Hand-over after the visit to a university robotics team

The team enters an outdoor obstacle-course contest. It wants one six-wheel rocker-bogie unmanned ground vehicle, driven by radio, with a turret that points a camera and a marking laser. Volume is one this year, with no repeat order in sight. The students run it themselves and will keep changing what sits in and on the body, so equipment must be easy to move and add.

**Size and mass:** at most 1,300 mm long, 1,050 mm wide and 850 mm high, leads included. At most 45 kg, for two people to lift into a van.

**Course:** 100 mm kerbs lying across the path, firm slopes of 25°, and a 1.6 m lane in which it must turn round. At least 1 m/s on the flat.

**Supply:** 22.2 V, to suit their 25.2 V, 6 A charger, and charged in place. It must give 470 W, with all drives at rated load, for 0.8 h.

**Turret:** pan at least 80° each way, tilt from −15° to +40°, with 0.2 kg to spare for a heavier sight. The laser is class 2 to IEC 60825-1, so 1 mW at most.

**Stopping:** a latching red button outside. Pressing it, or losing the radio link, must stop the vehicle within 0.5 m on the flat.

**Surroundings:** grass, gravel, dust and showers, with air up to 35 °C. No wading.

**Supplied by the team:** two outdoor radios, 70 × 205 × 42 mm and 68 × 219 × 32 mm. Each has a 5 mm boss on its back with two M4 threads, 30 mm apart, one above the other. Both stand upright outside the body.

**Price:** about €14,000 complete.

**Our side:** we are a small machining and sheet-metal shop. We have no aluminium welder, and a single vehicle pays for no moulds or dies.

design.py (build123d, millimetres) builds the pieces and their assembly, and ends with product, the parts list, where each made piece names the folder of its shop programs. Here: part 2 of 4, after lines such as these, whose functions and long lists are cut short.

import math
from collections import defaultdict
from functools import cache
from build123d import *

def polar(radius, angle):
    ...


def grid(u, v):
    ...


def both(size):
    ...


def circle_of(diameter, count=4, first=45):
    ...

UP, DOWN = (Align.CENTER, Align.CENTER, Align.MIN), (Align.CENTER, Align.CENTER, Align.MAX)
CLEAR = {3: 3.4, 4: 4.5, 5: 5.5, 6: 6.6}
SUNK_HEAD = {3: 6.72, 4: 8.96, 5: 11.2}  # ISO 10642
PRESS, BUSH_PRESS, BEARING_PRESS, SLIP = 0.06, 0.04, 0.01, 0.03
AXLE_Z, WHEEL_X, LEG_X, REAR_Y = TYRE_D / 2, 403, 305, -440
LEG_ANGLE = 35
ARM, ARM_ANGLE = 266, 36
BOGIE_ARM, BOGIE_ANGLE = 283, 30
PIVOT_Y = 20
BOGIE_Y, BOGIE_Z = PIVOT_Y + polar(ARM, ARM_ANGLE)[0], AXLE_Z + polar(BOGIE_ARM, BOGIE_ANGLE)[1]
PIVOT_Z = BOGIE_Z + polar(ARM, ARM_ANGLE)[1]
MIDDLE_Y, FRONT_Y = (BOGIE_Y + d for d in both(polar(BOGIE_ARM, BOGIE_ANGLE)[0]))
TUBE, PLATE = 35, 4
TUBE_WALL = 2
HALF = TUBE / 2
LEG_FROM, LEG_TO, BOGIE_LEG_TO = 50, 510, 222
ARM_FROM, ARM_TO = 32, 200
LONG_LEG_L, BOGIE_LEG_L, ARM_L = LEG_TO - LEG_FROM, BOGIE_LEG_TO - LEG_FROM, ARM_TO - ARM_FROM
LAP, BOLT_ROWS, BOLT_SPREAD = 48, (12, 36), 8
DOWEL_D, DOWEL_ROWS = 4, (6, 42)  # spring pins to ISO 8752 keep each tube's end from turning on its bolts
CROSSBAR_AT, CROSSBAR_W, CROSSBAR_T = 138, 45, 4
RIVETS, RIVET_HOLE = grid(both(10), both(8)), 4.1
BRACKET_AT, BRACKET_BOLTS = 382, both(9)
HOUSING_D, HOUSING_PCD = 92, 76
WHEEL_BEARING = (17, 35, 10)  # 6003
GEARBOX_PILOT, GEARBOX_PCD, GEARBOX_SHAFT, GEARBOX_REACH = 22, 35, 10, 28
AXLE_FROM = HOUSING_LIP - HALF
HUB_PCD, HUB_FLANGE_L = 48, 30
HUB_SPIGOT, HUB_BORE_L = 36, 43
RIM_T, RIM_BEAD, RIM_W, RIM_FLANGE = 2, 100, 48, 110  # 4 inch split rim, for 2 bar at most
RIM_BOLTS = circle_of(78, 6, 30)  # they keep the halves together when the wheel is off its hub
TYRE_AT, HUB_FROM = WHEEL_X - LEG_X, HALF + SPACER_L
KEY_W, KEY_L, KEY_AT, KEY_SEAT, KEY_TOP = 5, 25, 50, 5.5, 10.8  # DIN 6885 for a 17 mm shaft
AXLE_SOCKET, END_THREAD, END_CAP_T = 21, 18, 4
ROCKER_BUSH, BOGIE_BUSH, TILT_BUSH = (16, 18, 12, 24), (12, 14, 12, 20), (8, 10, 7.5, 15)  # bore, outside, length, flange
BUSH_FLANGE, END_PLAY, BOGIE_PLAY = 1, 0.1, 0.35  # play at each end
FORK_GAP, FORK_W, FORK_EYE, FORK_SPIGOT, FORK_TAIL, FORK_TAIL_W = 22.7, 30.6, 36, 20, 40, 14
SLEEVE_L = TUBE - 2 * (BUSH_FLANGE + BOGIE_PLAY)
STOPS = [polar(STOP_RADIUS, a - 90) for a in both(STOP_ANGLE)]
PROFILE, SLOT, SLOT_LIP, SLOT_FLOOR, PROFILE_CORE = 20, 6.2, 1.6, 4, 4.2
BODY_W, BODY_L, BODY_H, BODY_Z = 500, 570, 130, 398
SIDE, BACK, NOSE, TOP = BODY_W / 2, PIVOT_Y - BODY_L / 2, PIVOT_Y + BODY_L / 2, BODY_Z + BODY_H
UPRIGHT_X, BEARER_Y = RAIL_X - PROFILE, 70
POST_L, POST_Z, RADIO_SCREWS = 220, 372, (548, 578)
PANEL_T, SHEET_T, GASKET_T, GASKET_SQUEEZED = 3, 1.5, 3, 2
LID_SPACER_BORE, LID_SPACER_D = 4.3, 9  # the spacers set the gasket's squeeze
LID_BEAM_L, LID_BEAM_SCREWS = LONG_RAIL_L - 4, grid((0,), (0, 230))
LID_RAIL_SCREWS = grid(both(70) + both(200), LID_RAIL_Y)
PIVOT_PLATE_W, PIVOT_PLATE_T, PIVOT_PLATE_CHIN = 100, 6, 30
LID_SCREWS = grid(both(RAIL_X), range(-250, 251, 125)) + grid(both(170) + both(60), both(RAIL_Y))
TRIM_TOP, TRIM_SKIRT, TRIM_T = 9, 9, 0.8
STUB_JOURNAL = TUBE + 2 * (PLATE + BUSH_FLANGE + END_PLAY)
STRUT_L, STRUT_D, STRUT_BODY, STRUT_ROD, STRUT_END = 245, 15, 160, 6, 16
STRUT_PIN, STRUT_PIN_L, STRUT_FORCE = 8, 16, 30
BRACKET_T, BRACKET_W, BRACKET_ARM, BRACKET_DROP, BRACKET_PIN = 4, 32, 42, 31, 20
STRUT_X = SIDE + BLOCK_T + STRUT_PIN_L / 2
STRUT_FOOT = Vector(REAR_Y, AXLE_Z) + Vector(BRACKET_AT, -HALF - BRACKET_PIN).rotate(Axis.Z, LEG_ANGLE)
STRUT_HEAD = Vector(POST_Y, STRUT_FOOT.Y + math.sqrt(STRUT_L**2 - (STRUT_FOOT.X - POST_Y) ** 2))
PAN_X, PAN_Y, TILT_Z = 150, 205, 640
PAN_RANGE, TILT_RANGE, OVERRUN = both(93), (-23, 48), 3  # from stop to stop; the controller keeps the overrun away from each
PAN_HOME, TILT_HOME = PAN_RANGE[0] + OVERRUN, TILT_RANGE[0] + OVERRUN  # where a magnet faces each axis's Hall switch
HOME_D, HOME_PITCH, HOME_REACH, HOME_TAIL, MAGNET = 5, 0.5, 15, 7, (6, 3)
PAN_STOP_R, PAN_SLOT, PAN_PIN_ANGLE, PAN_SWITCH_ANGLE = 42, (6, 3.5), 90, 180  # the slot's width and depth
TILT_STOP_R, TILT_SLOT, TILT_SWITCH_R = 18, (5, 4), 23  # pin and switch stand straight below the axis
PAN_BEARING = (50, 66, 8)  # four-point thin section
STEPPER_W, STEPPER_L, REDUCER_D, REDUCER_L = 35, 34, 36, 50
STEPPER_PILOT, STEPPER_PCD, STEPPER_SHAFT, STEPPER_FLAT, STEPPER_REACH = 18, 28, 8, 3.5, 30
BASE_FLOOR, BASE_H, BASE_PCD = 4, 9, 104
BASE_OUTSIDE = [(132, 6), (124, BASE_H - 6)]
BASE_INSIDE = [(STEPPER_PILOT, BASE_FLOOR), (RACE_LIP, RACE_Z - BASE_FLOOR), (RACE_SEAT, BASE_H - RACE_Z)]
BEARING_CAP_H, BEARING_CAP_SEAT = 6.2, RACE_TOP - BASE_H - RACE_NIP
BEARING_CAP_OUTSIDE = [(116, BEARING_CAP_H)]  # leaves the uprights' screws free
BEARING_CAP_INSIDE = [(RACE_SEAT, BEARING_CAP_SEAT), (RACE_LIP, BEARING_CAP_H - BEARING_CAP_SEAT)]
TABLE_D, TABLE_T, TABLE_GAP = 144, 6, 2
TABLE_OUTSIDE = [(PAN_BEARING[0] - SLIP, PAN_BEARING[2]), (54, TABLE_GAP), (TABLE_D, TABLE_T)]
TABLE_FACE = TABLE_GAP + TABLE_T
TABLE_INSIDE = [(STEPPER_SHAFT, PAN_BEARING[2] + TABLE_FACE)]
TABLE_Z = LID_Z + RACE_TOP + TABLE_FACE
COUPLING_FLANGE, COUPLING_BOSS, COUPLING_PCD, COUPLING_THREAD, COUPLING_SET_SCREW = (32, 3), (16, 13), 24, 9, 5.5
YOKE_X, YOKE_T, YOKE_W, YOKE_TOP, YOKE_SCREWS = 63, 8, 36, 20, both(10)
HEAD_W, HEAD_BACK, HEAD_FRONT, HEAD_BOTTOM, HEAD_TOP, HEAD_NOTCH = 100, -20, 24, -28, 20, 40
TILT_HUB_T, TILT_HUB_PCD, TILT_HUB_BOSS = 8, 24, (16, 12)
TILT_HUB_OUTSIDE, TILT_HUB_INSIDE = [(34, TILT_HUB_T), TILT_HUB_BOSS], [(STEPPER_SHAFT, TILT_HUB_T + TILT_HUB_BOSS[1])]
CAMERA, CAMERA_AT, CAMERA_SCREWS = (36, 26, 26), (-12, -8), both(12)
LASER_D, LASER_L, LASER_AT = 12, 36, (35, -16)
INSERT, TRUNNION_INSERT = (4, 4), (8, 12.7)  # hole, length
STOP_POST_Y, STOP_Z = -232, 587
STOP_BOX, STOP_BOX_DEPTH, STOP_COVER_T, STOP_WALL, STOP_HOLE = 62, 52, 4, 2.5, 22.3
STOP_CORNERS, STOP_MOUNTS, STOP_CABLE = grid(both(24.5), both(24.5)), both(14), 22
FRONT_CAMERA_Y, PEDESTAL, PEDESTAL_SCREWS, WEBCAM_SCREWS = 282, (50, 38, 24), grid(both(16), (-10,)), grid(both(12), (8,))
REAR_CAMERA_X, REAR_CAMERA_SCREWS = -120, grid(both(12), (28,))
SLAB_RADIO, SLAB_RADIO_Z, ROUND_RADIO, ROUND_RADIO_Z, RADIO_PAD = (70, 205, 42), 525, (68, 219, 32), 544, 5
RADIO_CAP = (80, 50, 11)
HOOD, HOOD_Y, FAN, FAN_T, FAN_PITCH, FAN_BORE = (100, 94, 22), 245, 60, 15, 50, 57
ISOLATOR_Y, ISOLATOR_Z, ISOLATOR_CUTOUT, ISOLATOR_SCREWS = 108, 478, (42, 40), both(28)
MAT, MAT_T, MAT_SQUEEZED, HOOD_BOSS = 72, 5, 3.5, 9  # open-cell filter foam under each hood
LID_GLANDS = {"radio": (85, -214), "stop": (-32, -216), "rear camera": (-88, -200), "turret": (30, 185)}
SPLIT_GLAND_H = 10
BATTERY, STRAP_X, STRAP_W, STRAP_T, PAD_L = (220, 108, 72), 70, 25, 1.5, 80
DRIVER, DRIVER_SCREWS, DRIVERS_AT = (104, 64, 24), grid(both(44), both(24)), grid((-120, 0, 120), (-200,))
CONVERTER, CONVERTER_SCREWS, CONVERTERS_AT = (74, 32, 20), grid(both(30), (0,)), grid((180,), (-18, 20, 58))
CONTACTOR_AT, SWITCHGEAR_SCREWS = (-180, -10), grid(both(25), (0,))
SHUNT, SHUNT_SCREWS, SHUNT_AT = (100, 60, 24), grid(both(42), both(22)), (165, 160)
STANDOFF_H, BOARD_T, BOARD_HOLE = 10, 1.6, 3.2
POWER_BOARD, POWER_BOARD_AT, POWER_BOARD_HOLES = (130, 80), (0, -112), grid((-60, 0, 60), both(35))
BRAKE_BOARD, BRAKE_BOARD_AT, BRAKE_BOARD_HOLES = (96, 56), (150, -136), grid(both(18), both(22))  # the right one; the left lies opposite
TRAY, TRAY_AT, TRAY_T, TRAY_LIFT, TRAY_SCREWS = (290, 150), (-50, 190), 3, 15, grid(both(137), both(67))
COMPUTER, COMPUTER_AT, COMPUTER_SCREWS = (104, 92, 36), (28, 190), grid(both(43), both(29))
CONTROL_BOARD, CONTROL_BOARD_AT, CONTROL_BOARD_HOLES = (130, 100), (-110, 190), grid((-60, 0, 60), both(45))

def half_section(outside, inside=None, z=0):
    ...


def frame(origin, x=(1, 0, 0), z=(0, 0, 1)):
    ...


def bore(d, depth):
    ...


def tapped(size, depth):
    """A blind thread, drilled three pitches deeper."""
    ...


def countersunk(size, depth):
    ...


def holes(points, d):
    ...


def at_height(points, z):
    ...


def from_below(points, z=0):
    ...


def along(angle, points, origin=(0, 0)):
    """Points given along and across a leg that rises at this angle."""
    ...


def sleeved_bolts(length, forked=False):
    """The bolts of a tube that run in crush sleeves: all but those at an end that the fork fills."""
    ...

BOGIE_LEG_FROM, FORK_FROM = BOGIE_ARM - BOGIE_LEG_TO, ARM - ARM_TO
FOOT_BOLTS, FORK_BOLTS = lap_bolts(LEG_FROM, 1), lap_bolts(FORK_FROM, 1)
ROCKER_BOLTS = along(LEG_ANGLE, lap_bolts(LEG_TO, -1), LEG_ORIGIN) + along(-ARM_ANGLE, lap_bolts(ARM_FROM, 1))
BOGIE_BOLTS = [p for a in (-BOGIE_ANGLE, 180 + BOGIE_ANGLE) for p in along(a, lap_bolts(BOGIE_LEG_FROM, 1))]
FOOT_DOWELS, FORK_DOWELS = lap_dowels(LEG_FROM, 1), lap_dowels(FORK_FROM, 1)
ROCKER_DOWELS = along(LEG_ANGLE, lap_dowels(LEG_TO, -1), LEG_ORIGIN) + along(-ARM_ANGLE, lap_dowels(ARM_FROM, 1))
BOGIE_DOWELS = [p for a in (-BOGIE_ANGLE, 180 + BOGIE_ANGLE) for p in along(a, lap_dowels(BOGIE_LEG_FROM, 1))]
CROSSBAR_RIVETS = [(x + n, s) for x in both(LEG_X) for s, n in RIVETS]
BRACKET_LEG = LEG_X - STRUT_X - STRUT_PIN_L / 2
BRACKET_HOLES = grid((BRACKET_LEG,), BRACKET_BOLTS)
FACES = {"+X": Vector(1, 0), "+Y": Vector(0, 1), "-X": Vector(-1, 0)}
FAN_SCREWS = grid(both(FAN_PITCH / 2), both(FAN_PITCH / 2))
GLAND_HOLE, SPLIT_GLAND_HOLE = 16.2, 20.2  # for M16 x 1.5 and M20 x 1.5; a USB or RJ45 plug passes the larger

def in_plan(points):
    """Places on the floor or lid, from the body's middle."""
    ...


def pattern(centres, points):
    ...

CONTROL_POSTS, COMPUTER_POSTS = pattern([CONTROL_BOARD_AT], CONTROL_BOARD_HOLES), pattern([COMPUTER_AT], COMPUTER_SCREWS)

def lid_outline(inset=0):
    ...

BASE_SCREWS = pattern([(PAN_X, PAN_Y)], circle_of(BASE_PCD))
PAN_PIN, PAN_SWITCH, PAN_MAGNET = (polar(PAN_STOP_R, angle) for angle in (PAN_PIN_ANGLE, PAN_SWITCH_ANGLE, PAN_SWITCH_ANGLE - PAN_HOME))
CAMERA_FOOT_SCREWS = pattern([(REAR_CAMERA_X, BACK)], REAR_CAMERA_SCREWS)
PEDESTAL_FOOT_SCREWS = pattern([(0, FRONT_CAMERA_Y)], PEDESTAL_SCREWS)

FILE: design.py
@cache
def make_lid():
    with BuildPart() as lid:
        with BuildSketch():
            add(lid_outline())
            holes(LID_SCREWS + LID_BEAM_SCREWS + LID_RAIL_SCREWS + in_plan(BASE_SCREWS), CLEAR[4])
            holes(in_plan(CAMERA_FOOT_SCREWS + PEDESTAL_FOOT_SCREWS), CLEAR[3])
            holes(in_plan([(0, STOP_POST_Y)]), CLEAR[5])
            holes(in_plan([(PAN_X, PAN_Y)]), 50)
            holes(in_plan(pattern([(PAN_X, PAN_Y)], [PAN_SWITCH])), 2 * HOME_D)
            holes(in_plan(LID_GLANDS.values()), SPLIT_GLAND_HOLE)
        extrude(amount=SHEET_T)
    return lid.part


@cache
def make_lid_gasket():
    with BuildPart() as gasket:
        with BuildSketch():
            RectangleRounded(BODY_W, BODY_L - 1, 2)
            RectangleRounded(BODY_W - 2 * PROFILE + 2, BODY_L - 2 * PROFILE + 2, 2, mode=Mode.SUBTRACT)
            holes(LID_SCREWS, LID_SPACER_D - 0.5)  # they grip the spacers
        extrude(amount=GASKET_T)
    return gasket.part


@cache
def make_edge_trim():
    width, length = BODY_W + 2 * PANEL_T, BODY_L + 2 * PANEL_T
    with BuildPart() as trim:
        with BuildSketch():
            RectangleRounded(width + 2 * TRIM_T, length + 2 * TRIM_T, 1)
            Rectangle(width + 0.2, length + 0.2, mode=Mode.SUBTRACT)
        extrude(amount=-TRIM_SKIRT)
        with BuildSketch():
            RectangleRounded(width + 2 * TRIM_T, length + 2 * TRIM_T, 1)
            RectangleRounded(width - 2 * TRIM_TOP, length - 2 * TRIM_TOP, 2, mode=Mode.SUBTRACT)
        extrude(amount=TRIM_T)
        with Locations(*grid(both(SIDE), (-BODY_L / 2 - PROFILE / 2,))):
            Box(2 * PROFILE + 2, PROFILE + 1, 3 * TRIM_SKIRT, mode=Mode.SUBTRACT)
        with Locations((0, 0, -3)):
            Box(2 * width, PIVOT_PLATE_W + 2, TRIM_SKIRT, align=DOWN, mode=Mode.SUBTRACT)
    return trim.part


@cache
def make_fan_hood():
    """Open toward the panel at z = 0, with its air slots facing down."""
    width, height, depth = HOOD
    with BuildPart() as hood:
        with BuildSketch():
            RectangleRounded(width, height, 8)
        extrude(amount=depth)
        chamfer(hood.edges().group_by(Axis.Z)[-1], 5)
        with BuildSketch():
            RectangleRounded(width - 4, height - 4, 6)
        extrude(amount=depth - 6, mode=Mode.SUBTRACT)
        with BuildSketch():
            RectangleRounded(width - 14, height - 14, 3)
        extrude(amount=depth - 2, mode=Mode.SUBTRACT)
        with Locations(*FAN_SCREWS):
            Cylinder(HOOD_BOSS / 2, depth - 2, align=UP)
        with Locations(*at_height(FAN_SCREWS, MAT_SQUEEZED)):
            Cylinder(HOOD_BOSS / 2 + 2.5, depth - 2 - MAT_SQUEEZED, align=UP)  # collars that press the filter mat on the panel
        with Locations(*from_below(FAN_SCREWS)):
            bore(3.1, 16)
        with Locations((0, -height / 2, 0)):
            with GridLocations(11, 0, 7, 1):
                Box(8, 6, depth - 8, align=UP, mode=Mode.SUBTRACT)
    return hood.part


@cache
def make_filter_mat():
    with BuildPart() as mat:
        with BuildSketch():
            RectangleRounded(MAT, MAT, 6)
            holes(FAN_SCREWS, HOOD_BOSS - 0.4)  # they grip the hood's bosses
        extrude(amount=MAT_T)
    return mat.part


# ---------------------------------------------------------------- turret


@cache
def make_turret_base():
    with BuildPart() as base:
        revolve(half_section(BASE_OUTSIDE, BASE_INSIDE), Axis.Z)
        with Locations(*at_height(circle_of(BASE_PCD), BASE_H)):
            bore(CLEAR[4], BASE_H)
        with Locations((*PAN_SWITCH, BASE_H)):
            bore(HOME_D, BASE_H)
        with Locations(*at_height(circle_of(STEPPER_PCD), BASE_FLOOR)):
            countersunk(3, BASE_FLOOR)
    return base.part


@cache
def make_bearing_cap():
    with BuildPart() as cap:
        revolve(half_section(BEARING_CAP_OUTSIDE, BEARING_CAP_INSIDE), Axis.Z)
        with Locations(*at_height(circle_of(BASE_PCD), BEARING_CAP_H)):
            bore(4, BEARING_CAP_H)
        with Locations((*PAN_PIN, BEARING_CAP_H)):
            bore(DOWEL_D, BEARING_CAP_H)
        with Locations((*PAN_SWITCH, BEARING_CAP_H)):
            bore(HOME_D + 1, BEARING_CAP_H)
    return cap.part


def stop_slot(radius, pin_angle, limits, width):
    """An arc slot whose ends meet a fixed pin when the slot has turned to these limits."""
    spare = math.degrees((width - DOWEL_D) / 2 / radius)
    with BuildSketch() as slot:
        SlotArc(CenterArc((0, 0), radius, pin_angle - limits[1] + spare, limits[1] - limits[0] - 2 * spare), width)
    return slot.sketch


def pan_slot():
    return Plane.XY.offset(TABLE_GAP) * stop_slot(PAN_STOP_R, PAN_PIN_ANGLE, PAN_RANGE, PAN_SLOT[0])


YOKE_FEET, PAN_MAGNET_SEAT = grid(both(YOKE_X), YOKE_SCREWS), MAGNET[0] + 0.1


@cache
def make_turntable():
    with BuildPart() as table:
        revolve(half_section(TABLE_OUTSIDE, TABLE_INSIDE, -PAN_BEARING[2]), Axis.Z)
        with Locations(*from_below(YOKE_FEET, TABLE_GAP)):
            countersunk(4, TABLE_T)
        with Locations(*at_height(circle_of(COUPLING_PCD), TABLE_FACE)):
            tapped(3, COUPLING_THREAD)
        extrude(pan_slot(), amount=PAN_SLOT[1], dir=(0, 0, 1), mode=Mode.SUBTRACT)
        with Locations(*from_below([PAN_MAGNET], TABLE_GAP)):
            bore(PAN_MAGNET_SEAT, MAGNET[1])
    return table.part


@cache
def make_flange_coupling():
    with BuildPart() as coupling:
        for d, height in (COUPLING_FLANGE, COUPLING_BOSS):
            Cylinder(d / 2, height, align=UP)
        with Locations((0, 0, COUPLING_BOSS[1])):
            bore(STEPPER_SHAFT, COUPLING_BOSS[1])
        with Locations(*at_height(circle_of(COUPLING_PCD), COUPLING_FLANGE[1])):
            bore(CLEAR[3], COUPLING_FLANGE[1])
        with Locations(frame((0, COUPLING_BOSS[0] / 2, COUPLING_SET_SCREW), z=(0, 1, 0))):
            bore(4, COUPLING_BOSS[0] / 2)
    return coupling.part


@cache
def make_home_switch():
    with BuildPart() as switch:
        with Locations((0, 0, HOME_TAIL)):
            Cylinder(HOME_D / 2, HOME_TAIL + HOME_REACH, align=DOWN)
        extrude(hexagon(7), amount=2.5)
    return switch.part


YOKE_H, YOKE_THREAD = TILT_Z - TABLE_Z, 10
TILT_PIN, TILT_SWITCH = (0, -TILT_STOP_R), (0, -TILT_SWITCH_R)


def yoke_upright(seat):
    """Stands along y with the tilt axis at the origin. Its foot is milled square, which keeps the two uprights' seats in line."""
    with BuildPart() as upright:
        with BuildSketch() as outline:
            with Locations((0, (YOKE_TOP - YOKE_H) / 2)):
                Rectangle(YOKE_W, YOKE_H + YOKE_TOP)
            fillet(outline.vertices().group_by(Axis.Y)[-1], 4)
            Circle(seat / 2, mode=Mode.SUBTRACT)
        extrude(amount=YOKE_T)
        with Locations(*[frame((x, -YOKE_H, YOKE_T / 2), z=(0, -1, 0)) for x in YOKE_SCREWS]):
            tapped(4, YOKE_THREAD)
    return upright.part


@cache
def make_motor_upright():
    with BuildPart() as upright:
        add(yoke_upright(STEPPER_PILOT))
        with Locations(*at_height(circle_of(STEPPER_PCD), YOKE_T)):
            countersunk(3, YOKE_T)
        with Locations((*TILT_SWITCH, YOKE_T)):
            bore(HOME_D, YOKE_T)
    return upright.part


@cache
def make_idler_upright():
    with BuildPart() as upright:
        add(yoke_upright(TILT_BUSH[1]))
        with Locations((*TILT_PIN, YOKE_T)):
            bore(DOWEL_D, YOKE_T)
    return upright.part


TILT_HUB_SCREWS = circle_of(TILT_HUB_PCD, 3, 60)


@cache
def make_tilt_hub():
    with BuildPart() as hub:
        revolve(half_section(TILT_HUB_OUTSIDE, TILT_HUB_INSIDE), Axis.Z)
        with Locations(*from_below(TILT_HUB_SCREWS)):
            countersunk(3, TILT_HUB_T)
        with Locations(frame((TILT_HUB_OUTSIDE[0][0] / 2, 0, TILT_HUB_T / 2), (0, 1, 0), (1, 0, 0))):
            bore(4, TILT_HUB_OUTSIDE[0][0] / 2)
    return hub.part


HUB_FACE = frame((-HEAD_W / 2, 0, 0), (0, -1, 0), (1, 0, 0))
TRUNNION = YOKE_X - YOKE_T / 2 - BUSH_FLANGE - 0.3
TILT_MAGNET = frame((-HEAD_W / 2, *polar(TILT_SWITCH_R, -90 - TILT_HOME)), (0, 1, 0), (-1, 0, 0))
LASER_CLAMP = (LASER_AT[0], 10, HEAD_BOTTOM)


@cache
def make_turret_head():
    depth, floor = HEAD_FRONT - HEAD_BACK, CAMERA_AT[1] - CAMERA[2] / 2
    with BuildPart() as head:
        with BuildSketch(Plane.XZ.offset(-HEAD_BACK)) as outline:
            with Locations((0, (HEAD_TOP + HEAD_BOTTOM) / 2)):
                RectangleRounded(HEAD_W, HEAD_TOP - HEAD_BOTTOM, 3)
            with Locations((0, HEAD_TOP)):
                Rectangle(HEAD_NOTCH, 2 * HEAD_TOP - 4, mode=Mode.SUBTRACT)
        extrude(amount=-depth)
        with Locations((0, CAMERA_AT[0], floor)):
            Box(HEAD_NOTCH, depth, CAMERA[2], align=(Align.CENTER, Align.MIN, Align.MIN), mode=Mode.SUBTRACT)
        with Locations((HEAD_NOTCH / 2, HEAD_FRONT, HEAD_TOP)):
            Box(16, 18, 9, align=Align.MAX)  # visor over the lens
        with Locations(frame((TRUNNION, 0, 0), (0, 1, 0), (1, 0, 0))):
            Cylinder(13, TRUNNION - HEAD_W / 2, align=DOWN)
            bore(TRUNNION_INSERT[0], TRUNNION_INSERT[1] + 1.3)
        extrude(Plane.YZ.offset(HEAD_W / 2) * stop_slot(TILT_STOP_R, -90, TILT_RANGE, TILT_SLOT[0]), amount=TILT_SLOT[1], dir=(-1, 0, 0), mode=Mode.SUBTRACT)
        with Locations(TILT_MAGNET):
            bore(MAGNET[0] + 0.3, MAGNET[1])
        with Locations(HUB_FACE):
            Cylinder(TILT_HUB_BOSS[0] / 2 + 0.15, TILT_HUB_BOSS[1] + 3, align=UP, mode=Mode.SUBTRACT)
            with Locations(*from_below(TILT_HUB_SCREWS)):
                bore(INSERT[0], INSERT[1] + 2)
        with Locations(frame((LASER_AT[0], HEAD_FRONT, LASER_AT[1]), z=(0, 1, 0))):
            bore(LASER_D + 0.3, LASER_L)
            bore(5, depth)
        with Locations(frame(LASER_CLAMP, z=(0, 0, -1))):
            bore(INSERT[0], INSERT[1])
            bore(CLEAR[3], 9)
        with Locations(*[frame((x, HEAD_BACK, CAMERA_AT[1]), z=(0, -1, 0)) for x in CAMERA_SCREWS]):
            bore(CLEAR[3], 9)
            bore(6.2, 3)
        with Locations((0, 0, floor)):
            bore(11, 10)  # for the camera's plug
    return head.part


@cache
def make_turret_camera():
    width, depth, height = CAMERA
    with BuildPart() as camera:
        Box(width, height, depth, align=UP)
        fillet(camera.edges().filter_by(Axis.Z), 2)
        with Locations((0, 0, depth)):
            Cylinder(9, 15, align=UP)
        with Locations((0, 0, depth + 15)):
            bore(14, 2)
        with Locations(*from_below(grid(CAMERA_SCREWS, (0,)))):
            bore(3, 6)
    return camera.part


@cache
def make_camera_plug():
    with BuildPart() as plug:
        Cylinder(5, 16, align=UP)
        chamfer(plug.edges().group_by(Axis.Z)[-1], 1.5)
    return plug.part


@cache
def make_laser():
    with BuildPart() as laser:
        Cylinder(LASER_D / 2, LASER_L, align=UP)
        chamfer(laser.edges(), 0.5)
        with Locations((0, 0, LASER_L)):
            bore(5, 2)
    return laser.part


def stepper_section(inset=0):
    with BuildSketch() as section:
        Rectangle(STEPPER_W - 2 * inset, STEPPER_W - 2 * inset)
        chamfer(section.vertices(), 3.5)
    return section.sketch


@cache
def make_stepper_gearbox():
    with BuildPart() as gearbox:
        extrude(Plane.XY.offset(-REDUCER_L) * stepper_section(), amount=22)
        Cylinder(REDUCER_D / 2 - 1.5, REDUCER_L, align=DOWN)
        with Locations((0, 0, 0), (0, 0, -9)):
            Cylinder(REDUCER_D / 2, 7.5, align=DOWN)
        with Locations((0, 0, -18)):
            Cylinder(REDUCER_D / 2, 8, align=DOWN)
        Cylinder((STEPPER_PILOT - SLIP) / 2, 2, align=UP)
        with Locations((0, 0, 2)):
            bore(STEPPER_SHAFT + 0.1, 14)
        with Locations(*circle_of(STEPPER_PCD)):
            bore(3, 7)
    return gearbox.part


@cache
def make_stepper_motor():
    with BuildPart() as motor:
        extrude(Plane.XY.offset(-REDUCER_L) * stepper_section(), amount=-STEPPER_L)
        chamfer(motor.edges().group_by(Axis.Z)[0], 1)
        for z in (6, STEPPER_L - 9):  # seams at the end bells
            with BuildSketch(Plane.XY.offset(-REDUCER_L - z)):
                Rectangle(2 * STEPPER_W, 2 * STEPPER_W)
                add(stepper_section(0.5), mode=Mode.SUBTRACT)
            extrude(amount=-0.6, mode=Mode.SUBTRACT)
        with Locations((0, -STEPPER_W / 2, 5 - REDUCER_L - STEPPER_L)):
            Box(12, 8, 6)  # four-way socket
    return motor.part


@cache
def make_stepper_shaft():
    with BuildPart() as shaft:
        with Locations((0, 0, STEPPER_REACH)):
            Cylinder((STEPPER_SHAFT - 0.02) / 2, STEPPER_REACH + 11.9, align=DOWN)
        chamfer(shaft.edges().group_by(Axis.Z)[-1], 0.5)
        with Locations((STEPPER_FLAT + 1, 0, STEPPER_REACH)):
            Box(2, STEPPER_SHAFT, 22, align=DOWN, mode=Mode.SUBTRACT)
    return shaft.part


# ---------------------------------------------------------------- stop button, cameras and radios

STOP_BACK_SCREWS = along(45, grid(STOP_MOUNTS, (0,)))
STOP_CABLE_AT = along(45, [(0, STOP_CABLE)])[0]


@cache
def make_stop_box():
    with BuildPart() as box:
        with BuildSketch():
            RectangleRounded(STOP_BOX, STOP_BOX, 4)
        extrude(amount=STOP_BOX_DEPTH)
        with BuildSketch(Plane.XY.offset(PANEL_T)):
            RectangleRounded(STOP_BOX - 2 * STOP_WALL, STOP_BOX - 2 * STOP_WALL, 2)
            with Locations(*grid(both(STOP_BOX / 2), both(STOP_BOX / 2))):
                RectangleRounded(21, 21, 4, mode=Mode.SUBTRACT)  # corner posts
        extrude(amount=STOP_BOX_DEPTH, mode=Mode.SUBTRACT)
        with Locations(*at_height(STOP_CORNERS, STOP_BOX_DEPTH)):
            bore(2.3, 11)
        with Locations(*at_height(STOP_BACK_SCREWS, PANEL_T)):
            bore(CLEAR[4], PANEL_T)
        with Locations((*STOP_CABLE_AT, PANEL_T)):
            bore(6, PANEL_T)
    return box.part


@cache
def make_stop_cover():
    with BuildPart() as cover:
        with BuildSketch():
            RectangleRounded(STOP_BOX, STOP_BOX, 4)
            holes([(0, 0)], STOP_HOLE)
            holes(STOP_CORNERS, CLEAR[3])
        extrude(amount=STOP_COVER_T)
        chamfer(cover.faces().sort_by(Axis.Z)[-1].outer_wire().edges(), 0.8)
    return cover.part


@cache
def make_stop_body():
    with BuildPart() as body:
        Cylinder(14.75, 11, align=UP)
        fillet(body.edges().group_by(Axis.Z)[-1], 1.2)
        Cylinder(11, 13, align=DOWN)
        with Locations((0, 0, 11)):
            bore(18.3, 5.8)
    return body.part


@cache
def make_stop_head():
    with BuildPart() as head:
        with Locations((0, 0, 34)):
            Cylinder(16, 14, align=DOWN)
        fillet(head.edges().group_by(Axis.Z)[-1], 6)
        with Locations((0, 0, 10.2)):
            Cylinder(9, 12, align=UP)
        with BuildSketch(Plane.XY.offset(34)):
            for angle in (0, 120, 240):
                SlotArc(CenterArc((0, 0), 8, angle, 85), 1.6)  # the way to twist it free
        extrude(amount=-0.6, mode=Mode.SUBTRACT)
    return head.part


@cache
def make_stop_nut():
    with BuildPart() as nut:
        with BuildSketch():
            Circle(14.5)
            holes(circle_of(29, 12), 3)
            holes([(0, 0)], 22)
        extrude(amount=6)
    return nut.part


@cache
def make_stop_contacts():
    with BuildPart() as contacts:
        with Locations((0, 0, -13)):
            Box(29.5, 29.5, 6, align=DOWN)
        with Locations(*at_height(grid(both(5), (0,)), -19)):
            Box(9.7, 38, 28, align=DOWN)
    return contacts.part


@cache
def make_compass():
    with BuildPart() as puck:
        with Locations((0, 0, 8)):
            Cylinder(21, 13, align=UP)
        fillet(puck.edges().group_by(Axis.Z)[-1], 11)
        Cylinder(9, 8, align=UP)
        Cylinder(2.5, 10, align=DOWN)
    return puck.part


@cache
def make_camera_pedestal():
    width, depth, height = PEDESTAL
    with BuildPart() as pedestal:
        with BuildSketch():
            RectangleRounded(width, depth, 5)
        extrude(amount=height)
        with Locations((0, depth / 2, 0)):
            Box(width, 8, 2 * TRIM_T + 0.4, mode=Mode.SUBTRACT)  # over the lid's trim
        with Locations(*from_below(PEDESTAL_SCREWS)):
            bore(INSERT[0], INSERT[1] + 3)
        with Locations(*from_below(WEBCAM_SCREWS)):
            bore(CLEAR[3], height)
            bore(6.2, height - 4)
    return pedestal.part


@cache
def make_front_camera():
    with BuildPart() as camera:
        with BuildSketch(Plane.XZ):
            with Locations((0, 12)):
                RectangleRounded(76, 24, 8)
        extrude(amount=-22)
        fillet(camera.edges().group_by(Axis.Y)[0], 3)
        with Locations(frame((0, 22, 12), z=(0, 1, 0))):
            bore(14, 1.5)
        with Locations(*from_below(WEBCAM_SCREWS)):
            bore(3, 7)
    return camera.part


@cache
def make_rear_camera():
    """Hangs over the lid's rear edge from its foot."""
    with BuildPart() as camera:
        with BuildSketch(Plane.XZ.offset(5)):
            with Locations((0, 6)):
                RectangleRounded(58, 28, 9)
        extrude(amount=20)
        fillet(camera.edges().group_by(Axis.Y)[0], 3)
        with BuildSketch(Plane.YZ):
            Polygon((-6, 2), (10, 2), (10, 0), (36, 0), (36, 7), (-6, 12), align=None)
        extrude(amount=18, both=True)
        with Locations(frame((-10, -25, 6), z=(0, -1, 0))):
            bore(13, 1.5)
        with Locations(*from_below(REAR_CAMERA_SCREWS)):
            bore(3, 6)
    return camera.part


def radio_pad(middle):
    """The boss on a radio's back that lies on its post."""
    with BuildPart() as pad:
        with Locations((0, sum(RADIO_SCREWS) / 2 - middle, 0)):
            Box(PROFILE, 50, RADIO_PAD + 2, align=UP)
    return pad.part


@cache
def make_slab_radio():
    width, height, depth = SLAB_RADIO
    with BuildPart() as radio:
        with Locations((0, 0, RADIO_PAD)):
            Box(width, height, depth, align=UP)
        fillet(radio.edges().filter_by(Axis.Y), 4)
        with BuildSketch(Plane.YZ):
            Polygon((-height / 2, depth - 12), (10 - height / 2, depth + RADIO_PAD), (-height / 2, depth + RADIO_PAD), align=None)
        extrude(amount=width, both=True, mode=Mode.SUBTRACT)
        add(radio_pad(SLAB_RADIO_Z))
        with Locations(*from_below(grid((0,), [z - SLAB_RADIO_Z for z in RADIO_SCREWS]))):
            bore(4, 12)
    return radio.part


@cache
def make_round_radio():
    width, height, depth = ROUND_RADIO
    with BuildPart() as radio:
        with BuildSketch(Plane.XY.offset(RADIO_PAD)):
            RectangleRounded(width, height, 28)
        extrude(amount=depth)
        fillet(radio.edges().group_by(Axis.Z)[-1], 14)
        fillet(radio.edges().group_by(Axis.Z)[0], 6)
        with BuildSketch(Plane.XZ.offset(31 - height / 2)):  # gap round the port's cover
            with Locations((0, RADIO_PAD + depth / 2)):
                Rectangle(width + 2, depth + 2)
                core = Rectangle(width - 1, depth - 1, mode=Mode.PRIVATE)
            add(core.face().fillet_2d(13.5, core.vertices().group_by(Axis.Y)[-1]), mode=Mode.SUBTRACT)
        extrude(amount=0.8, mode=Mode.SUBTRACT)
        add(radio_pad(ROUND_RADIO_Z))
        with Locations(*from_below(grid((0,), [z - ROUND_RADIO_Z for z in RADIO_SCREWS]))):
            bore(4, 12)
    return radio.part


CAP_SOCKET = 3


@cache
def make_radio_cap():
    width, depth, height = RADIO_CAP
    with BuildPart() as cap:
        with BuildSketch():
            RectangleRounded(width, depth, 4)
        extrude(amount=height)
        chamfer(cap.edges().group_by(Axis.Z)[-1], 3)
        with BuildSketch():
            RectangleRounded(SLAB_RADIO[0] + 0.6, SLAB_RADIO[2] + 0.6, 4)
        extrude(amount=CAP_SOCKET, mode=Mode.SUBTRACT)
    return cap.part


# ---------------------------------------------------------------- inside the body


@cache
def make_battery():
    with BuildPart() as battery:
        Box(*BATTERY, align=UP)
        fillet(battery.edges().filter_by(Axis.X), 4)
        with Locations((-BATTERY[0] / 2, 0, 50)):
            Box(16, 36, 14)  # keyed power socket
    return battery.part


STRAP_RISE, STRAP_GAP, STRAP_FOOT = BATTERY[2] + GASKET_SQUEEZED - PROFILE, BATTERY[1] + 1, BEARER_Y + 9


@cache
def make_battery_strap():
    with BuildPart() as strap:
        with BuildSketch(Plane.XZ) as section:
            half = [(STRAP_GAP / 2, STRAP_RISE), (STRAP_GAP / 2, 0), (STRAP_FOOT, 0), (STRAP_FOOT, STRAP_T), (STRAP_GAP / 2 + STRAP_T, STRAP_T), (STRAP_GAP / 2 + STRAP_T, STRAP_RISE + STRAP_T)]
            Polygon(*half, *[(-x, z) for x, z in half[::-1]], align=None)
            for corners, radius in (((half[0], half[4]), STRAP_T), ((half[1], half[5]), 2 * STRAP_T)):
                fillet([section.vertices().sort_by_distance((s * x, z, 0))[0] for x, z in corners for s in (-1, 1)], radius)
        extrude(amount=STRAP_W / 2, both=True)
        with Locations(*at_height(grid(both(BEARER_Y), (0,)), STRAP_T)):
            bore(CLEAR[4], STRAP_T)
    return strap.part


@cache
def make_battery_pad():  # its strap squeezes it by a third
    with BuildPart() as pad:
        with BuildSketch():
            RectangleRounded(PAD_L, STRAP_W, 2)
        extrude(amount=GASKET_T)
    return pad.part


@cache
def make_board_tray():
    with BuildPart() as tray:
        with BuildSketch():
            RectangleRounded(*TRAY, 5)
            holes(TRAY_SCREWS + along(0, CONTROL_POSTS + COMPUTER_POSTS, (-TRAY_AT[0], -TRAY_AT[1])), CLEAR[3])
        extrude(amount=TRAY_T)
    return tray.part


def bare_board(size, mounts):
    with BuildPart() as board:
        with BuildSketch():
            Rectangle(*size)
            holes(mounts, BOARD_HOLE)
        extrude(amount=BOARD_T)
    return board.part


@cache
def make_power_board():
    return bare_board(POWER_BOARD, POWER_BOARD_HOLES)


@cache
def make_control_board():
    return bare_board(CONTROL_BOARD, CONTROL_BOARD_HOLES)


@cache
def make_brake_board():
    return bare_board(BRAKE_BOARD, BRAKE_BOARD_HOLES)


def finned_case(size, mounts, fins, sockets):
    """A sealed module on a metal base, with cooling fins and upright sockets of (x, y, length)."""
    width, depth, height = size
    with BuildPart() as case:
        Box(width, depth, height, align=UP)
        fillet(case.edges().filter_by(Axis.Z), 3)
        with Locations((0, 0, height)):
            with GridLocations(6, 0, fins, 1):
                Box(3, depth - 28 if depth > 40 else depth, 6, align=DOWN, mode=Mode.SUBTRACT)
        for x, y, length in sockets:
            with Locations((x, y, height)):
                Box(length, 9, 4, align=UP)
                with Locations((0, 0, 3)):
                    Box(length - 2, 7, 1, align=UP, mode=Mode.SUBTRACT)
        with Locations(*from_below(mounts)):
            bore(3, 7)
    return case.part


DRIVER_PLUGS = {"a": (-34, 25, 24), "power": (0, 25, 16), "b": (34, 25, 24), "bus in": (-20, -25, 12), "bus out": (20, -25, 12)}
SHUNT_PLUG = (-30, -23, 12)
CONVERTER_PLUGS = {"in": (-28, 0, 12), "out": (28, 0, 12)}
COMPUTER_PLUGS = {"left radio": (-36, -39, 16), "rear camera": (-16, -39, 14), "right radio": (4, -39, 16), "radio power": (24, -39, 12), "power": (40, -39, 12),
                  "control": (-34, 39, 14), "front camera": (-12, 39, 14), "turret camera": (18, 39, 14)}


@cache
def make_motor_driver():
    return finned_case(DRIVER, DRIVER_SCREWS, 15, DRIVER_PLUGS.values())


@cache
def make_converter():
    return finned_case(CONVERTER, CONVERTER_SCREWS, 7, CONVERTER_PLUGS.values())


@cache
def make_computer():
    return finned_case(COMPUTER, COMPUTER_SCREWS, 15, COMPUTER_PLUGS.values())


@cache
def make_shunt_regulator():
    return finned_case(SHUNT, SHUNT_SCREWS, 15, [SHUNT_PLUG])


CONTACTOR_H, FUSE_H, STUD_H, STUD_X = 52, 20, 10, 12
BOOT_D = 12  # every live stud wears a rubber boot


def switchgear_foot():
    with BuildPart() as foot:
        with BuildSketch():
            SlotOverall(64, 22)
        extrude(amount=8)
        with Locations(*from_below(SWITCHGEAR_SCREWS)):
            bore(3, 7)
    return foot.part


@cache
def make_contactor():
    with BuildPart() as contactor:
        add(switchgear_foot())
        Cylinder(20, CONTACTOR_H, align=UP)
        with Locations(*at_height(grid(both(STUD_X), (0,)), CONTACTOR_H)):
            Cylinder(BOOT_D / 2, STUD_H, align=UP)
        with Locations((0, 0, CONTACTOR_H)):
            Box(3, 22, STUD_H + 2, align=UP)  # barrier between the studs
        with Locations((0, -22, CONTACTOR_H)):
            Box(14, 8, 10, align=DOWN)  # coil socket
    return contactor.part


@cache
def make_fuse_holder():
    with BuildPart() as holder:
        add(switchgear_foot())
        Box(40, 20, FUSE_H, align=UP)
        with Locations(*at_height(grid(both(STUD_X), (0,)), FUSE_H)):
            Cylinder(BOOT_D / 2, STUD_H, align=UP)
        with Locations((0, 0, FUSE_H)):
            Box(38, 18, 6, align=UP)  # clip-on cover
    return holder.part


SOCKET_DEPTH = 22


@cache
def make_charge_socket():
    """With its cap on."""
    with BuildPart() as socket:
        Cylinder(11, 3, align=UP)
        Cylinder(9.5, 14, align=UP)
        fillet(socket.edges().group_by(Axis.Z)[-1], 1.5)
        Cylinder(8, 11, align=DOWN)
        Cylinder(6.5, SOCKET_DEPTH, align=DOWN)
    return socket.part


ISOLATOR_BEZEL, ISOLATOR_KEY, ISOLATOR_DEPTH = (72, 62, 6), (46, 44), 34


@cache
def make_isolator_body():
    with BuildPart() as body:
        with BuildSketch():
            RectangleRounded(*ISOLATOR_BEZEL[:2], 8)
        extrude(amount=ISOLATOR_BEZEL[2])
        with BuildSketch():
            RectangleRounded(ISOLATOR_CUTOUT[0] - 0.6, ISOLATOR_CUTOUT[1] - 0.6, 2)
        extrude(amount=-ISOLATOR_DEPTH)
        with BuildSketch(Plane.XY.offset(2)):
            RectangleRounded(ISOLATOR_KEY[0] + 0.4, ISOLATOR_KEY[1] + 0.4, 3)
        extrude(amount=ISOLATOR_BEZEL[2], mode=Mode.SUBTRACT)
        with Locations(*at_height(grid(both(10), (0,)), -ISOLATOR_DEPTH)):
            Cylinder(BOOT_D / 2, STUD_H, align=DOWN)
        with Locations(*from_below(grid(ISOLATOR_SCREWS, (0,)))):
            bore(3, 5.6)
    return body.part


@cache
def make_isolator_key():
    with BuildPart() as key:
        with BuildSketch(Plane.XY.offset(4)):
            RectangleRounded(*ISOLATOR_KEY, 3)
        extrude(amount=5)
        fillet(key.edges().group_by(Axis.Z)[-1], 1)
    return key.part


@cache
def make_fan_frame():
    with BuildPart() as fan:
        with BuildSketch():
            RectangleRounded(FAN, FAN, 4)
            holes([(0, 0)], FAN_BORE)
            holes(FAN_SCREWS, 4.3)
        extrude(amount=FAN_T)
        with Locations((0, 0, FAN_T)):
            Cylinder(14.5, 2.4, align=DOWN)
            with PolarLocations(21.5, 3, -90):
                Box(15, 3.8, 2.4, align=DOWN)
    return fan.part


@cache
def make_fan_rotor():
    with BuildPart() as rotor:
        with Locations((0, 0, 6.5)):
            Cylinder(14.5, 12)
            with PolarLocations(20.2, 7):
                Box(13, 13, 1, rotation=(40, 0, 0))
    return rotor.part

# ---------------------------------------------------------------- standard parts

SOCKET_HEAD = {3: (5.5, 2.5), 4: (7, 3), 5: (8.5, 4), 6: (10, 5)}  # head, key
BUTTON_HEAD = {3: (5.7, 1.65, 2), 4: (7.6, 2.2, 2.5), 5: (9.5, 2.75, 3)}  # head, height, key
WASHER, LOCK_WASHER = {5: (5.3, 10, 1)}, (6.5, 10.8, 1.8)  # bore, outside, thickness
LOCK_NUT = {4: (7, 3.2, 5), 5: (8, 4.7, 6.2), 6: (10, 5.2, 7)}  # flats, hexagon, height


def hexagon(flats, z=0):
    with BuildSketch() as section:
        RegularPolygon(flats / 2, 6, major_radius=False)
    return Plane.XY.offset(z) * section.sketch


@cache
def make_cap_screw(size, length):
    head, key = SOCKET_HEAD[size]
    with BuildPart() as screw:
        Cylinder(head / 2, size, align=UP)
        Cylinder(size / 2, length, align=DOWN)
        extrude(hexagon(key, size), amount=-0.55 * size, mode=Mode.SUBTRACT)
    return screw.part


@cache
def make_button_screw(size, length):
    head, height, key = BUTTON_HEAD[size]
    with BuildPart() as screw:
        Cone(head / 2, 0.3 * head, height, align=UP)
        Cylinder(size / 2, length, align=DOWN)
        extrude(hexagon(key, height), amount=-0.7 * height, mode=Mode.SUBTRACT)
    return screw.part


@cache
def make_sunk_screw(size, length):
    with BuildPart() as screw:
        Cone(size / 2, SUNK_HEAD[size] / 2, (SUNK_HEAD[size] - size) / 2, align=DOWN)
        Cylinder(size / 2, length, align=DOWN)
        extrude(hexagon(BUTTON_HEAD[size][2]), amount=-0.4 * size, mode=Mode.SUBTRACT)
    return screw.part


@cache
def make_set_screw(size, length):
    with BuildPart() as screw:
        Cylinder(size / 2, length, align=DOWN)
        chamfer(screw.edges().group_by(Axis.Z)[0], 0.12 * size)
        extrude(hexagon(size / 2), amount=-0.45 * size, mode=Mode.SUBTRACT)
    return screw.part


@cache
def make_tapping_screw(size, length):
    with BuildPart() as screw:
        Cylinder(0.95 * size, 0.83 * size, align=UP)
        fillet(screw.edges().group_by(Axis.Z)[-1], 0.4 * size)
        Cylinder(size / 2, length - 0.8 * size, align=DOWN)
        with Locations((0, 0, -length)):
            Cone(0.1 * size, size / 2, 0.8 * size, align=UP)
    return screw.part


@cache
def make_lock_nut(size):
    flats, hex_height, height = LOCK_NUT[size]
    with BuildPart() as nut:
        extrude(hexagon(flats), amount=hex_height)
        Cylinder(0.45 * flats, height, align=UP)
        Cylinder(size / 2, height, align=UP, mode=Mode.SUBTRACT)
    return nut.part


@cache
def make_ring(inside, outside, width):
    with BuildPart() as ring:
        with BuildSketch():
            Circle(outside / 2)
            Circle(inside / 2, mode=Mode.SUBTRACT)
        extrude(amount=width)
    return ring.part


@cache
def make_spring_pin(length):
    with BuildPart() as pin:
        Cylinder(DOWEL_D / 2, length, align=DOWN)
        chamfer(pin.edges().filter_by(GeomType.CIRCLE), 0.4)
        bore(0.6 * DOWEL_D, length)
        Box(0.5, DOWEL_D, length, align=(Align.CENTER, Align.MAX, Align.MAX), mode=Mode.SUBTRACT)
    return pin.part


@cache
def make_magnet():
    with BuildPart() as magnet:
        Cylinder(MAGNET[0] / 2, MAGNET[1], align=UP)
        chamfer(magnet.edges().filter_by(GeomType.CIRCLE), 0.2)
    return magnet.part


@cache
def make_insert(size, outside, length):
    with BuildPart() as insert:
        Cylinder(outside / 2, length, align=DOWN)
        bore(size, length)
    return insert.part


@cache
def make_bush(inside, outside, length, flange):
    with BuildPart() as bush:
        Cylinder((outside + BUSH_PRESS) / 2, length - BUSH_FLANGE, align=DOWN)
        chamfer(bush.edges().group_by(Axis.Z)[0], 0.5)
        Cylinder(flange / 2, BUSH_FLANGE, align=UP)
        Cylinder(inside / 2 + 0.02, 2 * length, mode=Mode.SUBTRACT)
    return bush.part


@cache
def make_standoff(height):
    with BuildPart() as standoff:
        extrude(hexagon(5.5), amount=height)
        Cylinder(1.5, height, align=UP, mode=Mode.SUBTRACT)
    return standoff.part


@cache
def make_blind_rivet():
    grip = CROSSBAR_T + TUBE_WALL
    with BuildPart() as rivet:
        with BuildSketch(Plane.XZ):
            Polygon((1.2, 1.7), (2.7, 1.4), (4.2, 0.6), (4.2, 0), (2, 0), (2, -grip), (2.9, -grip - 1), (2.2, -grip - 4), (1.2, -grip - 4), align=None)
        revolve(axis=Axis.Z)
    return rivet.part


@cache
def make_gland():
    with BuildPart() as gland:
        extrude(hexagon(19), amount=14)
        Cylinder(9, 23, align=UP)
        fillet(gland.edges().group_by(Axis.Z)[-1], 3)
        Cylinder(8, 8, align=DOWN)
        Cylinder(5, 60, mode=Mode.SUBTRACT)
    return gland.part


@cache
def make_split_gland():
    """Its two halves and its slit seal close round leads that have their plugs on."""
    with BuildPart() as gland:
        extrude(hexagon(24), amount=4)
        Cylinder(10.5, SPLIT_GLAND_H, align=UP)
        fillet(gland.edges().group_by(Axis.Z)[-1], 4)
        Cylinder(10, 9, align=DOWN)
        Cylinder(6, 60, mode=Mode.SUBTRACT)
    return gland.part


@cache
def make_gland_nut(size):
    with BuildPart() as nut:
        extrude(hexagon(size + 6), amount=5)
        Cylinder(size / 2, 10, mode=Mode.SUBTRACT)
    return nut.part


# ---------------------------------------------------------------- places and order of assembly

places, bodies, joins, rails = defaultdict(list), defaultdict(list, bogies=[]), [], []
OUT, IN, AHEAD, ASTERN = (0, 0, 1), (0, 0, -1), (1, 0, 0), (-1, 0, 0)
SIDES = {"left": -1, "right": 1}
FEET = {"rear": (REAR_Y, LEG_ANGLE, "rockers"), "middle": (MIDDLE_Y, BOGIE_ANGLE, "bogies"), "front": (FRONT_Y, 180 - BOGIE_ANGLE, "bogies")}
TIES_AT = {"rear": (265, 172), "middle": (135,), "front": (110,)}
LEG_OF = {"rear": "Long leg", "middle": "Middle leg", "front": "Front leg"}
wheel_parts = {}


def fit(name, body, *spots):
    """Adds copies of a piece to a body, and gives their names."""
    first = len(places[name]) + 1
    places[name] += spots
    names = [f"{name}-{first + k}" for k in range(len(spots))]
    bodies[body] += names
    return names


def way(at, direction=OUT):
    return [round(v, 6) for v in (at * Pos(direction)).position - at.position]


def put(names, direction=OUT, travel=100):
    return {"put": names, "from": list(direction), "travel": travel}


def mount(name, body, spots, travel=60, direction=OUT):
    """Adds copies, and gives the step that brings them in from this side of their own frame."""
    spots = spots if isinstance(spots, list) else [spots]
    return put(fit(name, body, *spots), way(spots[0], direction), travel)


def built(name, steps, direction=OUT, travel=100):
    return [{"group": name, "steps": steps}, put(["@" + name], direction, travel)]


def join(first, second, kind):
    joins.extend([a, second["put"][0], kind] for a in first["put"])


def over(at, points, z=0):
    return [at * Pos(x, y, z) for x, y in points]


def under(at, points, z=0):
    return [at * spot for spot in from_below(points, z)]


def screws(name, body, spots):
    return mount(name, body, spots, float(name.rpartition("x")[2]) + 4)


def washered(name, body, spots):
    """Screws with a plain washer under each head."""
    size = int(name.split()[-1][1])
    return [mount(f"Washer M{size}", body, spots, 8), screws(name, body, [at * Pos(0, 0, WASHER[size][2]) for at in spots])]


def capped(body, at):
    """An end cap, whose screw is locked by a wedge washer."""
    return [mount("End cap", body, at, 40), mount("Lock washer", body, at * Pos(0, 0, END_CAP_T), 30), mount("Cap screw M6x20", body, at * Pos(0, 0, END_CAP_T + LOCK_WASHER[2]), 50)]


def sleeved(name, body, at, points, direction):
    """A leg comes with its crush sleeves dropped in."""
    tube = mount(name, body, at)
    return built(tube["put"][0].lower().replace("-", " "), [tube, mount("Crush sleeve", body, over(at, points, TUBE_WALL - HALF), 40)], direction, 60)


def bolted(body, at, points, size, length, grip=TUBE + 2 * PLATE):
    return [screws(f"Cap screw M{size}x{length}", body, over(at, points, grip / 2)), mount(f"Lock nut M{size}", body, under(at, points, -grip / 2), 12)]


def spring_pins(body, spots, length, host):
    """Driven into drilled holes; the spots are their outer ends."""
    step = mount(f"Spring pin 4x{length}", body, spots, length + 4)
    join(step, host, "press")
    return step


def tube_of(side, name):
    return put([f"{name}-{1 + list(SIDES).index(side)}"])


def dowelled(side, tube, body, at, points, length=45):
    """Spring pins through a tube and its plates set the leg's angle before the bolts go in."""
    return spring_pins(body, over(at, points, length / 2), length, tube_of(side, tube))


def flank(s, y, z, angle=0, out=1):
    """A frame in the plane of one side's legs: x along a leg, z across the vehicle."""
    return frame((s * LEG_X, y, z), (0, *polar(1, angle)), (out, 0, 0))


def foot(side, axle):
    y, angle, _ = FEET[axle]
    return flank(SIDES[side], y, AXLE_Z, angle, SIDES[side])


def leg_frame(s, axle):
    """At a leg's axle, with y out of the leg's upper face."""
    y, angle, _ = FEET[axle]
    return flank(s, y, AXLE_Z, angle, 1 if angle < 90 else -1)


def wheel_drive(side, axle):
    """Bearing housing, axle, gearmotor and plates, built aside and bolted to the leg's foot."""
    at, link, name = foot(side, axle), FEET[axle][2], f"{side} {axle}"
    wheel, face = name + " wheel", at * Pos(0, 0, -HALF - PLATE)
    housing, spindle = mount("Bearing housing", link, at), mount("Axle", wheel, at)
    bearings = []
    for z, direction in ((AXLE_FROM, IN), (HALF - WHEEL_BEARING[2], OUT)):
        rings = fit("Wheel bearing inner ring", wheel, at * Pos(0, 0, z)) + fit("Wheel bearing outer ring", link, at * Pos(0, 0, z))
        joins.extend([[rings[0], spindle["put"][0], "press"], [rings[1], housing["put"][0], "press"]])
        bearings.append(put(rings, way(at, direction), 80))
    carrier, rotor, can = fit("Gearbox carrier", wheel, face), fit("Motor rotor", name + " rotor", face), fit("Motor can", link, face)
    motor = put(fit("Gearbox case", link, face) + carrier + can + fit("Motor stator", link, face) + rotor)
    wheel_parts[name] = {"carrier": carrier[0], "rotor": rotor[0], "can": can[0]}
    steps = [housing, *built(name + " axle", [spindle, *bearings], way(at), 50),
             *built(name + " motor", [motor, mount("Motor plate", link, face, 40), screws("Sunk screw M4x10", link, over(face, circle_of(GEARBOX_PCD), PLATE))], way(at, IN), 40),
             mount("Foot plate", link, at * Pos(0, 0, HALF), 70), *bolted(link, at, circle_of(HOUSING_PCD), 5, 50)]
    return [*built(name + " drive", steps, way(at, ASTERN), 60), dowelled(side, LEG_OF[axle], link, at, FOOT_DOWELS), *bolted(link, at, FOOT_BOLTS, 4, 50)]


def wheel(side, axle):
    at, name = foot(side, axle), f"{side} {axle}"
    body, middle = name + " wheel", at * Pos(0, 0, TYRE_AT)
    spacer, seal = mount("Hub spacer", body, at * Pos(0, 0, HALF)), mount("V-ring", body, at * Pos(0, 0, HALF + PLATE), 20, IN)
    tyre = put(fit("Tyre", body, middle) + fit("Inner tube", body, middle))
    rims = [mount("Rim half", body, middle * frame((0, 0, 0), z=direction)) for direction in (IN, OUT)]
    join(seal, spacer, "press")
    for rim in rims:
        join(rim, tyre, "press")  # the beads grip their seats, and the tube's air presses them on the flanges
    wheel_parts[name]["tyre"] = tyre["put"][0]
    return [*built(name + " spacer", [spacer, seal], way(at), 70), mount("Parallel key", body, at * frame((KEY_SEAT, 0, KEY_AT), OUT, AHEAD), 10),
            mount("Inner hub", body, at * Pos(0, 0, HUB_FROM)), *capped(body, at * Pos(0, 0, HUB_FROM + HUB_BORE_L)),
            *built(name + " tyre", [tyre, *rims, *bolted(body, middle, RIM_BOLTS, 5, 12, 2 * RIM_T)], way(at), 60), mount("Outer hub", body, middle * Pos(0, 0, RIM_T)),
            screws("Cap screw M5x45", body, over(middle, circle_of(HUB_PCD), RIM_T + HUB_FLANGE_L))]


def bushed(name, bush, body, at, length):
    """A turned sleeve with a flanged bush pressed into each end."""
    sleeve = mount(name, body, at * Pos(0, 0, -length / 2))
    bushes = [mount(bush, body, at * frame((0, 0, end * length / 2), z=(0, 0, end)), 20) for end in (-1, 1)]
    for one in bushes:
        join(one, sleeve, "press")
    return [sleeve, *bushes]


def gussets(name, body, at):
    return [mount(name, body, at * Pos(0, 0, -HALF - PLATE), 30, IN), mount(name, body, at * Pos(0, 0, HALF), 30)]


def bolted_from(s, body, at, points, size=4, length=50, grip=TUBE + 2 * PLATE):
    """Bolts with their heads outboard, in a frame whose z is +x."""
    return bolted(body, at if s > 0 else at * Rot(180, 0, 0), [(x, s * y) for x, y in points], size, length, grip)


def bracket_frame(s):
    leg = leg_frame(s, "rear")
    return frame((leg * Pos(BRACKET_AT, -HALF, -s * BRACKET_LEG)).position, (s, 0, 0), way(leg, (0, 1, 0)))


def rocker(side):
    s = SIDES[side]
    pivot, leg, knee = flank(s, PIVOT_Y, PIVOT_Z), leg_frame(s, "rear"), flank(s, BOGIE_Y, BOGIE_Z, 180 - ARM_ANGLE)
    boss, plates = bushed("Rocker boss", "Rocker bush", "rockers", pivot, TUBE + 2 * PLATE), gussets("Rocker gusset", "rockers", pivot)
    sleeve = bushed("Bogie sleeve", "Bogie bush", "rockers", knee, SLEEVE_L)
    forks = [mount("Fork plate", "rockers", knee * Pos(0, 0, -FORK_GAP / 2 - PLATE), 20, IN), mount("Fork plate", "rockers", knee * Pos(0, 0, FORK_GAP / 2), 20)]
    for plate, fork in zip(plates, forks):
        join(plate, boss[0], "press")
        join(fork, sleeve[0], "press")  # into reamed holes, against shoulders that the arm's bolts keep the plates on
    block = mount("Fork block", "rockers", knee * Pos(FORK_FROM + LAP / 2, 0, -FORK_GAP / 2), 40)
    bracket, arm = bracket_frame(s), pivot * Rot(0, 0, -ARM_ANGLE) * Pos(ARM_FROM, 0, 0)
    return [boss[0], *plates, *boss[1:], *sleeved("Long leg", "rockers", leg * Pos(LEG_FROM, 0, 0), sleeved_bolts(LONG_LEG_L), way(leg, ASTERN)),
            *sleeved("Rocker arm", "rockers", arm, sleeved_bolts(ARM_L, True), way(arm, AHEAD)),
            dowelled(side, "Long leg", "rockers", pivot, ROCKER_DOWELS[:2]), dowelled(side, "Rocker arm", "rockers", pivot, ROCKER_DOWELS[2:]), *bolted_from(s, "rockers", pivot, ROCKER_BOLTS),
            *built(side + " fork", [sleeve[0], forks[0], block, forks[1], *sleeve[1:]], way(knee, ASTERN), 60),
            dowelled(side, "Rocker arm", "rockers", knee, FORK_DOWELS, TUBE), *bolted_from(s, "rockers", knee, FORK_BOLTS, 4, 45, TUBE),
            *wheel_drive(side, "rear"), mount("Crush sleeve", "rockers", over(bracket, BRACKET_HOLES), 40, IN), mount("Strut bracket", "rockers", bracket, 20, IN),
            *bolted("rockers", bracket * Pos(0, 0, (TUBE - BRACKET_T) / 2), BRACKET_HOLES, 4, 45, TUBE + BRACKET_T)]


def bogie(side):
    s = SIDES[side]
    pivot, outboard = flank(s, BOGIE_Y, BOGIE_Z), flank(s, BOGIE_Y, BOGIE_Z, 0, s)
    plates = gussets("Bogie gusset", "bogies", pivot)
    legs = [step for axle in ("middle", "front") for step in sleeved(LEG_OF[axle], "bogies", leg_frame(s, axle) * Pos(LEG_FROM, 0, 0), sleeved_bolts(BOGIE_LEG_L), AHEAD)]
    dowels = [dowelled(side, "Front leg", "bogies", pivot, BOGIE_DOWELS[:2]), dowelled(side, "Middle leg", "bogies", pivot, BOGIE_DOWELS[2:])]
    steps = [plates[0], *legs, plates[1], *dowels, *bolted_from(s, "bogies", pivot, BOGIE_BOLTS), *wheel_drive(side, "middle"), *wheel_drive(side, "front")]
    stops = []
    for k, stop in enumerate(over(pivot, STOPS)):
        sleeve, buffer = mount("Stop sleeve", "bogies", stop * Pos(0, 0, -HALF)), mount("Stop buffer", "bogies", stop * Pos(0, 0, 1 - HALF), 40)
        join(buffer, sleeve, "press")
        stops += built(f"{side} stop {k + 1}", [sleeve, buffer], IN, 60)
    return [*built(side + " bogie", steps, IN, 120), mount("Bogie pin", "bogies", outboard * Pos(0, 0, HALF + PLATE), 70),
            *capped("bogies", outboard * frame((0, 0, -HALF - PLATE), z=IN)), *stops, *bolted_from(s, "bogies", pivot, STOPS, 5)]


def strut_frame(s):
    return frame((s * STRUT_X, STRUT_HEAD.X, STRUT_HEAD.Y), (0, STRUT_FOOT.X - STRUT_HEAD.X, STRUT_FOOT.Y - STRUT_HEAD.Y), (s, 0, 0))


def running_gear():
    steps = []
    for side, s in SIDES.items():
        end = flank(s, PIVOT_Y, PIVOT_Z, 0, s) * Pos(0, 0, STUB_JOURNAL / 2)
        steps += [*built(side + " side", rocker(side) + bogie(side), (s, 0, 0), 200), *capped("body", end)]
    for axle, name in (("rear", "Crossbar"), ("front", "Front crossbar")):
        leg, link = leg_frame(0, axle), FEET[axle][2]
        bar = frame((leg * Pos(CROSSBAR_AT, HALF, 0)).position, AHEAD, way(leg, (0, 1, 0)))
        steps += [mount(name, link, bar, 30), mount("Blind rivet", link, over(bar, CROSSBAR_RIVETS, CROSSBAR_T), 16)]
        joins.extend([rivet, f"{LEG_OF[axle]}-{1 + k // len(RIVETS)}", "stake"] for k, rivet in enumerate(steps[-1]["put"]))
    for side, s in SIDES.items():
        at, heel = strut_frame(s), strut_frame(s) * frame((STRUT_L, 0, STRUT_PIN_L / 2), z=IN)
        steps += [put(fit("Strut tube", side + " strut", at) + fit("Strut rod", side + " strut rod", at), (0, -1, 0), 260),
                  mount("Shoulder screw", "body", at * Pos(0, 0, -STRUT_PIN_L / 2), 32), mount("Shoulder screw", "rockers", heel, 32),
                  mount("Lock nut M6", "rockers", under(heel, [(0, 0)], -BRACKET_T), 9)]
        for axle, (_, _, link) in FEET.items():
            leg = foot(side, axle)
            ties = {"put": fit("Cable tie", link, *[leg * frame((up, 0, 0), (0, 1, 0), AHEAD) for up in TIES_AT[axle]]), "in_place": "tied"}
            steps += [*wheel(side, axle), ties]
            join(ties, tube_of(side, LEG_OF[axle]), "tie")
    return steps


def rail(name, length, origin, x, z):
    at = frame(origin, x, z)
    rails.append({"copy": fit(name, "body", at), "at": at, "length": length, "nuts": []})
    return rails[-1]


def into_slots(screw, face, points, thickness, fasten=screws):
    """Screws through a piece into slot nuts; each nut goes with the profile behind it."""
    for spot in over(face, points, -SLOT_LIP):
        def distance(r):
            p = (r["at"].inverse() * spot).position
            return math.hypot(p.X, p.Y, max(abs(p.Z) - r["length"] / 2, 0))
        host = min(rails, key=distance)
        host["nuts"] += fit("Slot nut " + screw.split()[-1].partition("x")[0], "body", frame(spot.position, way(host["at"]), way(spot)))
    return fasten(screw, "body", over(face, points, thickness))


def loaded(r, direction, travel=40):
    """A profile comes with its slot nuts slid in."""
    if not r["nuts"]:
        return [put(r["copy"], direction, travel)]
    return built(r["copy"][0].lower().replace("-", " "), [put(r["copy"]), put(r["nuts"], way(r["at"]), r["length"] + 10)], direction, travel)


def seat_screws(name, r, seats):
    return screws(name, "body", [r["at"] * frame(FACES[face] * SLOT_FLOOR + (0, 0, z), OUT, FACES[face]) for face, z, _ in seats])
